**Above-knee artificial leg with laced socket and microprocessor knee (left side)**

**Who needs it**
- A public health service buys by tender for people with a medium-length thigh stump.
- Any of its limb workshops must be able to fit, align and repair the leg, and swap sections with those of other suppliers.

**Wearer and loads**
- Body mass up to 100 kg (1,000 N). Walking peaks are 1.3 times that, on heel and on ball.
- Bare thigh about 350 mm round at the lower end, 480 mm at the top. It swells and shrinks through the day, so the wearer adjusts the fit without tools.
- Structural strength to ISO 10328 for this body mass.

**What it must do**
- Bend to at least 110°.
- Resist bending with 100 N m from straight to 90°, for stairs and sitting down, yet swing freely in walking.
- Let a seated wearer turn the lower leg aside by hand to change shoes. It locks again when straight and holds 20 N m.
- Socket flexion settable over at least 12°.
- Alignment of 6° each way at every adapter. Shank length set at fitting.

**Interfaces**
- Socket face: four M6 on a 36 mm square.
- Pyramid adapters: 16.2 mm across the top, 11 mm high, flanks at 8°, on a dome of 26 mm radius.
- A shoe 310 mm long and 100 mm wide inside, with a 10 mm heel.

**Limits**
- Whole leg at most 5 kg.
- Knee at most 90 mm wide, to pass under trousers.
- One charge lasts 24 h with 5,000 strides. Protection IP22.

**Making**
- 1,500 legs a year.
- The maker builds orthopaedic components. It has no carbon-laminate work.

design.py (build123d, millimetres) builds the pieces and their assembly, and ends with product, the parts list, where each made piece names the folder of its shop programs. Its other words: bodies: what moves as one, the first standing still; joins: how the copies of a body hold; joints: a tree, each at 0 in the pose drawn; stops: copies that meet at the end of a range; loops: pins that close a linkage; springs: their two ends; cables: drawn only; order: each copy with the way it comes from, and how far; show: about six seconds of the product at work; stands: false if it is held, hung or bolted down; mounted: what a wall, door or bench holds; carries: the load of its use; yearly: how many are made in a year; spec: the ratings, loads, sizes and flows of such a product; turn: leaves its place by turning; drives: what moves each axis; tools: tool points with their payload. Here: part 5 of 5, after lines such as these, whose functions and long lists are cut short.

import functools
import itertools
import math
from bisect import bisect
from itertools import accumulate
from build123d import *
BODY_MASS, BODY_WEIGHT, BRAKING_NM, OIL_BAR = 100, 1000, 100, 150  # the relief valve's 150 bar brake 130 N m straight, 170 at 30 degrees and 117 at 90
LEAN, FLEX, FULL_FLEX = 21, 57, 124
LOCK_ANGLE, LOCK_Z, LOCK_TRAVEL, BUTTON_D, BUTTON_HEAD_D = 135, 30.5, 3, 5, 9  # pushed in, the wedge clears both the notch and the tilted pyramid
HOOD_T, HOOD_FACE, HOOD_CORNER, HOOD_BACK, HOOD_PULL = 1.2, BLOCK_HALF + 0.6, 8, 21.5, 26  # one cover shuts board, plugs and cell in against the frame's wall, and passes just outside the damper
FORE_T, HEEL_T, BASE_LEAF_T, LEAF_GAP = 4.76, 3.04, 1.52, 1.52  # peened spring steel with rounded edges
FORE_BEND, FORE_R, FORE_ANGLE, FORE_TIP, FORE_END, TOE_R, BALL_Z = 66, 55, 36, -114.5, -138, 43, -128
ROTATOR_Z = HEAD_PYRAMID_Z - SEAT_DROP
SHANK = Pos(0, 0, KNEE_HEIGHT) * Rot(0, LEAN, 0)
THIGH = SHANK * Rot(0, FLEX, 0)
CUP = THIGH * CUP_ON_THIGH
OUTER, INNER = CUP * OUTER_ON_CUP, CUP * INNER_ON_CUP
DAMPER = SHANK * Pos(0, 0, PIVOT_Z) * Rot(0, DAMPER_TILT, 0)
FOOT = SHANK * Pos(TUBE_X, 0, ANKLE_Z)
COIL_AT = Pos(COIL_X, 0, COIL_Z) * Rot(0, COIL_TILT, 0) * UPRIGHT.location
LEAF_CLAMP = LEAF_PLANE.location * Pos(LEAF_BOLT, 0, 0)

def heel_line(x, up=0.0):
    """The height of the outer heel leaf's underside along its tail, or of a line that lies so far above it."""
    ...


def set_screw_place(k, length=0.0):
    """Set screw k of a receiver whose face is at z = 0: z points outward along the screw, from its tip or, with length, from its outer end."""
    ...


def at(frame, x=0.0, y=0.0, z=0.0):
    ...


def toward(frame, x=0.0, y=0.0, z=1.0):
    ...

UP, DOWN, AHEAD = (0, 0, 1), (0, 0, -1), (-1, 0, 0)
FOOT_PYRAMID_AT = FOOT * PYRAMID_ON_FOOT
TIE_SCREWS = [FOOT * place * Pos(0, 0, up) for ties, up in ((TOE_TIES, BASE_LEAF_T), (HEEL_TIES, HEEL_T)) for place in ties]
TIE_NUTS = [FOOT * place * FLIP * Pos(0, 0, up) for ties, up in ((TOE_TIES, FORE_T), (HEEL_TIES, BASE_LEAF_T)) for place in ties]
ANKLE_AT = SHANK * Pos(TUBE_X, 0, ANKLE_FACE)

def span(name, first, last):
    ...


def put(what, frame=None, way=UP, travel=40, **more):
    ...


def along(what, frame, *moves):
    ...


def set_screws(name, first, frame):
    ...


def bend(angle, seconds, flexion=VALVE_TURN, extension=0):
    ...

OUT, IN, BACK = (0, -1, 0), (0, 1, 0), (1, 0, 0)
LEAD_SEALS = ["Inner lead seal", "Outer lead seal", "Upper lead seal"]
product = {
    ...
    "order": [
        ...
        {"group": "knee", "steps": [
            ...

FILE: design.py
            # All leads are plugged in before the board's cover goes on; meanwhile damper and rear cover lie beside the frame on theirs
            {**along("Board cover-1", SHANK, (6, -4, 0), (80, 0, 0)), "turn": {"at": at(SHANK, -HOOD_FACE, 28, 0), "axis": toward(SHANK), "angle": 38}},
            put([f"{name}-1" for name in LEAD_SEALS], in_place="poured"),
            {"group": "damper", "steps": [
                put("Cylinder-1"), put("Pivot bush-1", DAMPER, OUT, 20), put("Pivot bush-2", DAMPER, IN, 20), put(["Base check valve-1", "Relief valve-1"], DAMPER, DOWN, 40),
                put("Gallery check valve-1", DAMPER, UP, 85), put("Top plug-1", DAMPER, UP, 15), put(span("Gallery plug", 1, 2), DAMPER, DOWN, 25), put(span("Port plug", 1, 4), DAMPER, BACK, 15),
                {"group": "accumulator", "steps": [put("Accumulator piston-1"), put("Accumulator seal-1", DAMPER, DOWN, 10)]}, put("@accumulator", DAMPER, DOWN, 25),
                put("Accumulator spring-1", DAMPER, DOWN, 25), put("Accumulator cap-1", DAMPER, DOWN, 15), put("Extension spring-1", DAMPER, UP, 105),
                {"group": "piston", "steps": [
                    put("Piston-1"), put("Bore seal-1", DAMPER, DOWN, 10), put("Piston guide-1", DAMPER, UP, 10),
                    # The oiled ring goes over the rod's thread on a thin fitting sleeve
                    {"group": "piston rod", "steps": [put("Piston rod-1"), put("Neck seal-1", DAMPER, DOWN, 10)]}, put("@piston rod", DAMPER, UP, 15)]},
                put("@piston", DAMPER, UP, 65),
                {"group": "gland", "steps": [put("Gland-1"), put("Gland seal-1", DAMPER, DOWN, 10), put("Rod guide-1", DAMPER, UP, 15), put("Rod seal-1", DAMPER, DOWN, 12), put("Seal retainer-1", DAMPER, DOWN, 10),
                                             put("Wiper-1", DAMPER, UP, 10)]},
                put("@gland", DAMPER, UP, 50),
                {"group": "eye", "steps": [put("Rod eye-1"), put("Bush-1", DAMPER, OUT, 20)]}, put("@eye", DAMPER, UP, 15),
                *[step for k in (1, 2) for step in ({"group": f"spool {k}", "steps": [put(f"Spool-{k}"), put(f"Spool seal-{k}", DAMPER, DOWN, 12)]}, put(f"@spool {k}", DAMPER, DOWN, 60),
                                                    put([f"Valve motor-{k}", f"Motor shaft-{k}"], DAMPER, DOWN, 35))],
                put("Fill ball-1", DAMPER, BACK, 15), put("Fill screw-1", DAMPER, BACK, 15)]},
            along("@damper", SHANK, (4, 0, 26), (90, 0, 0)), put("Pivot insert-1", SHANK, OUT, 25), put("Pivot insert-2", SHANK, IN, 25), put("Pivot pin-1", SHANK, OUT, 65),
            put("Pivot screw-1", SHANK, OUT, 20), put("Pivot screw-2", SHANK, IN, 20), put("Pivot cap-1", SHANK, OUT, 10), put("Pivot cap-2", SHANK, IN, 10),
            put("Bumper-1", SHANK, UP, 35), put("Stop bar-1", SHANK, OUT, 70),
            {"group": "head", "steps": [put("Knee head-1"), put(span("Head dowel", 1, 2), THIGH, UP, 15), put("Pyramid-1", THIGH, UP, 35)]}, put("@head", SHANK, UP, 70), put("Rod pin-1", SHANK, OUT, 60),
            put(span("Thrust washer", 1, 2), SHANK, BACK, 50), put("Axle-1", SHANK, OUT, 75), put("Magnet cup-1", SHANK, OUT, 10), put("Axle magnet-1", SHANK, OUT, 10),
            *[step for k, way in ((1, OUT), (2, IN)) for step in (put(f"Knee insert-{k}", SHANK, way, 20), put(f"Needle bearing-{k}", SHANK, way, 20))],
            put("Lead sleeve-1", SHANK, OUT, 15), put("Angle sensor-1", SHANK, OUT, 15), put("Outer knee cap-1", SHANK, OUT, 20), put("Inner knee cap-1", SHANK, IN, 20), put("Top trim-1", SHANK, AHEAD, 40),
            {"group": "rear cover", "steps": [put("Rear cover-1"), put("Charging coil-1", SHANK * COIL_AT, DOWN, 30), put("Charger magnet-1", SHANK * COIL_AT, DOWN, 30)]}, put("@rear cover", SHANK, BACK, 50), put("Cover screw-1", SHANK, BACK, 35),
            put("Clamp-1", SHANK, DOWN, 30)]},
        put("@knee", THIGH, DOWN, 30), *set_screws("Long set screw", 5, THIGH * Pos(0, 0, ROTATOR_Z)),
        {"group": "tube", "steps": [put("Ankle receiver-1"), put("Load sensor-1", SHANK, UP, 35), put("Tube ring-1", SHANK, UP, 35), put("Tube-1", SHANK, UP, 35)]},
        put("Tube plug-1", SHANK, DOWN, 45), put("@tube", SHANK, DOWN, 55), put("Clamp screw-1", SHANK, OUT, 35),
        {"group": "foot", "steps": [
            put("Foot adapter-1"), put(span("Dowel", 1, 2), FOOT_PYRAMID_AT, UP, 15), put("Foot pyramid-1", FOOT_PYRAMID_AT, UP, 20), put("Pyramid screw-1", FOOT_PYRAMID_AT, DOWN, 45),
            *[put(name, FOOT, OUT, 50) for name in ("Upper fore leaf-1", "Leaf shim-1", "Lower fore leaf-1", "Leaf shim-2", "Outer heel leaf-1", "Leaf shim-3", "Inner heel leaf-1", "Leaf plate-1")],
            put(span("Leaf screw", 1, 2), FOOT * LEAF_CLAMP, UP, 37), put("Base leaf-1", FOOT, DOWN, 40),
            *[step for k, (screw, nut) in enumerate(zip(TIE_SCREWS, TIE_NUTS)) for step in (put(f"Tie screw-{k + 1}", screw, UP, 15), put(f"Tie nut-{k + 1}", nut, UP, 10))],
            {**along("Foot shell-1", FOOT, (-22, 0, 0), (-190, 0, -110)), "turn": {"at": at(FOOT, FORE_END + 8, 0, BALL_Z), "axis": [0, 1, 0], "angle": 6}}]},
        put("@foot", SHANK, DOWN, 25), *[put(name, ANKLE_AT * set_screw_place(k), travel=22) for k, name in enumerate(("Short set screw-1", "Short set screw-2", "Long set screw-13", "Short set screw-3"))],
        {"group": "liner", "steps": [put(["Liner cap-1", "Liner cover-1"]), put("Liner-1", CUP, UP, 10)]}, put("@liner", OUTER, UP, 330),
    ],
    "show": [
        {"move": {"lower dial": 360, "upper dial": 360}, "seconds": 0.9},
        bend(3, 1, extension=50),
        bend(3, 0.4, flexion=0),
        bend(65, 0.7, flexion=0),
        bend(3, 0.7, extension=50),
        bend(112, 1.2, flexion=60),
        bend(85, 0.5, flexion=60),
        {"move": {"release": LOCK_TRAVEL}, "seconds": 0.3},
        {"move": {"rotator": 80}, "seconds": 0.8},
        {"move": {"rotator": 0}, "seconds": 0.6},
        {"move": {"release": 0}, "seconds": 0.2},
        bend(FLEX, 0.5),
    ],
    "carries": [{"on": ["Foot adapter-1"], "newtons": BODY_WEIGHT, "way": toward(SHANK)}],
    "spec": {"grams": 3900, "volts": 3.7, "ip": 22, "run_hours": 24, "mates": [["Flexion bracket-1", "holes 36"]],
             "loads": [{"on": "Base leaf-1", "newtons": BODY_WEIGHT, "way": toward(SHANK), "at": at(FOOT, -115, 0, BALL_Z - BASE_LEAF_T)},
                       {"on": "Outer heel leaf-1", "newtons": BODY_WEIGHT, "way": toward(SHANK), "at": at(FOOT, 38, 0, heel_line(38))},
                       {"on": "Foot shell-1", "newtons": BODY_WEIGHT, "way": toward(SHANK), "at": at(FOOT, 42, 0, -143)},
                       {"joint": "knee", "newton_metres": BRAKING_NM}, {"joint": "rotator", "newton_metres": 20}, {"in": "Cylinder-1", "bar": OIL_BAR}]},
    "stands": False,
    "mounted": ["Cup-1"],  # it is worn on the limb, and bolted to nothing
}
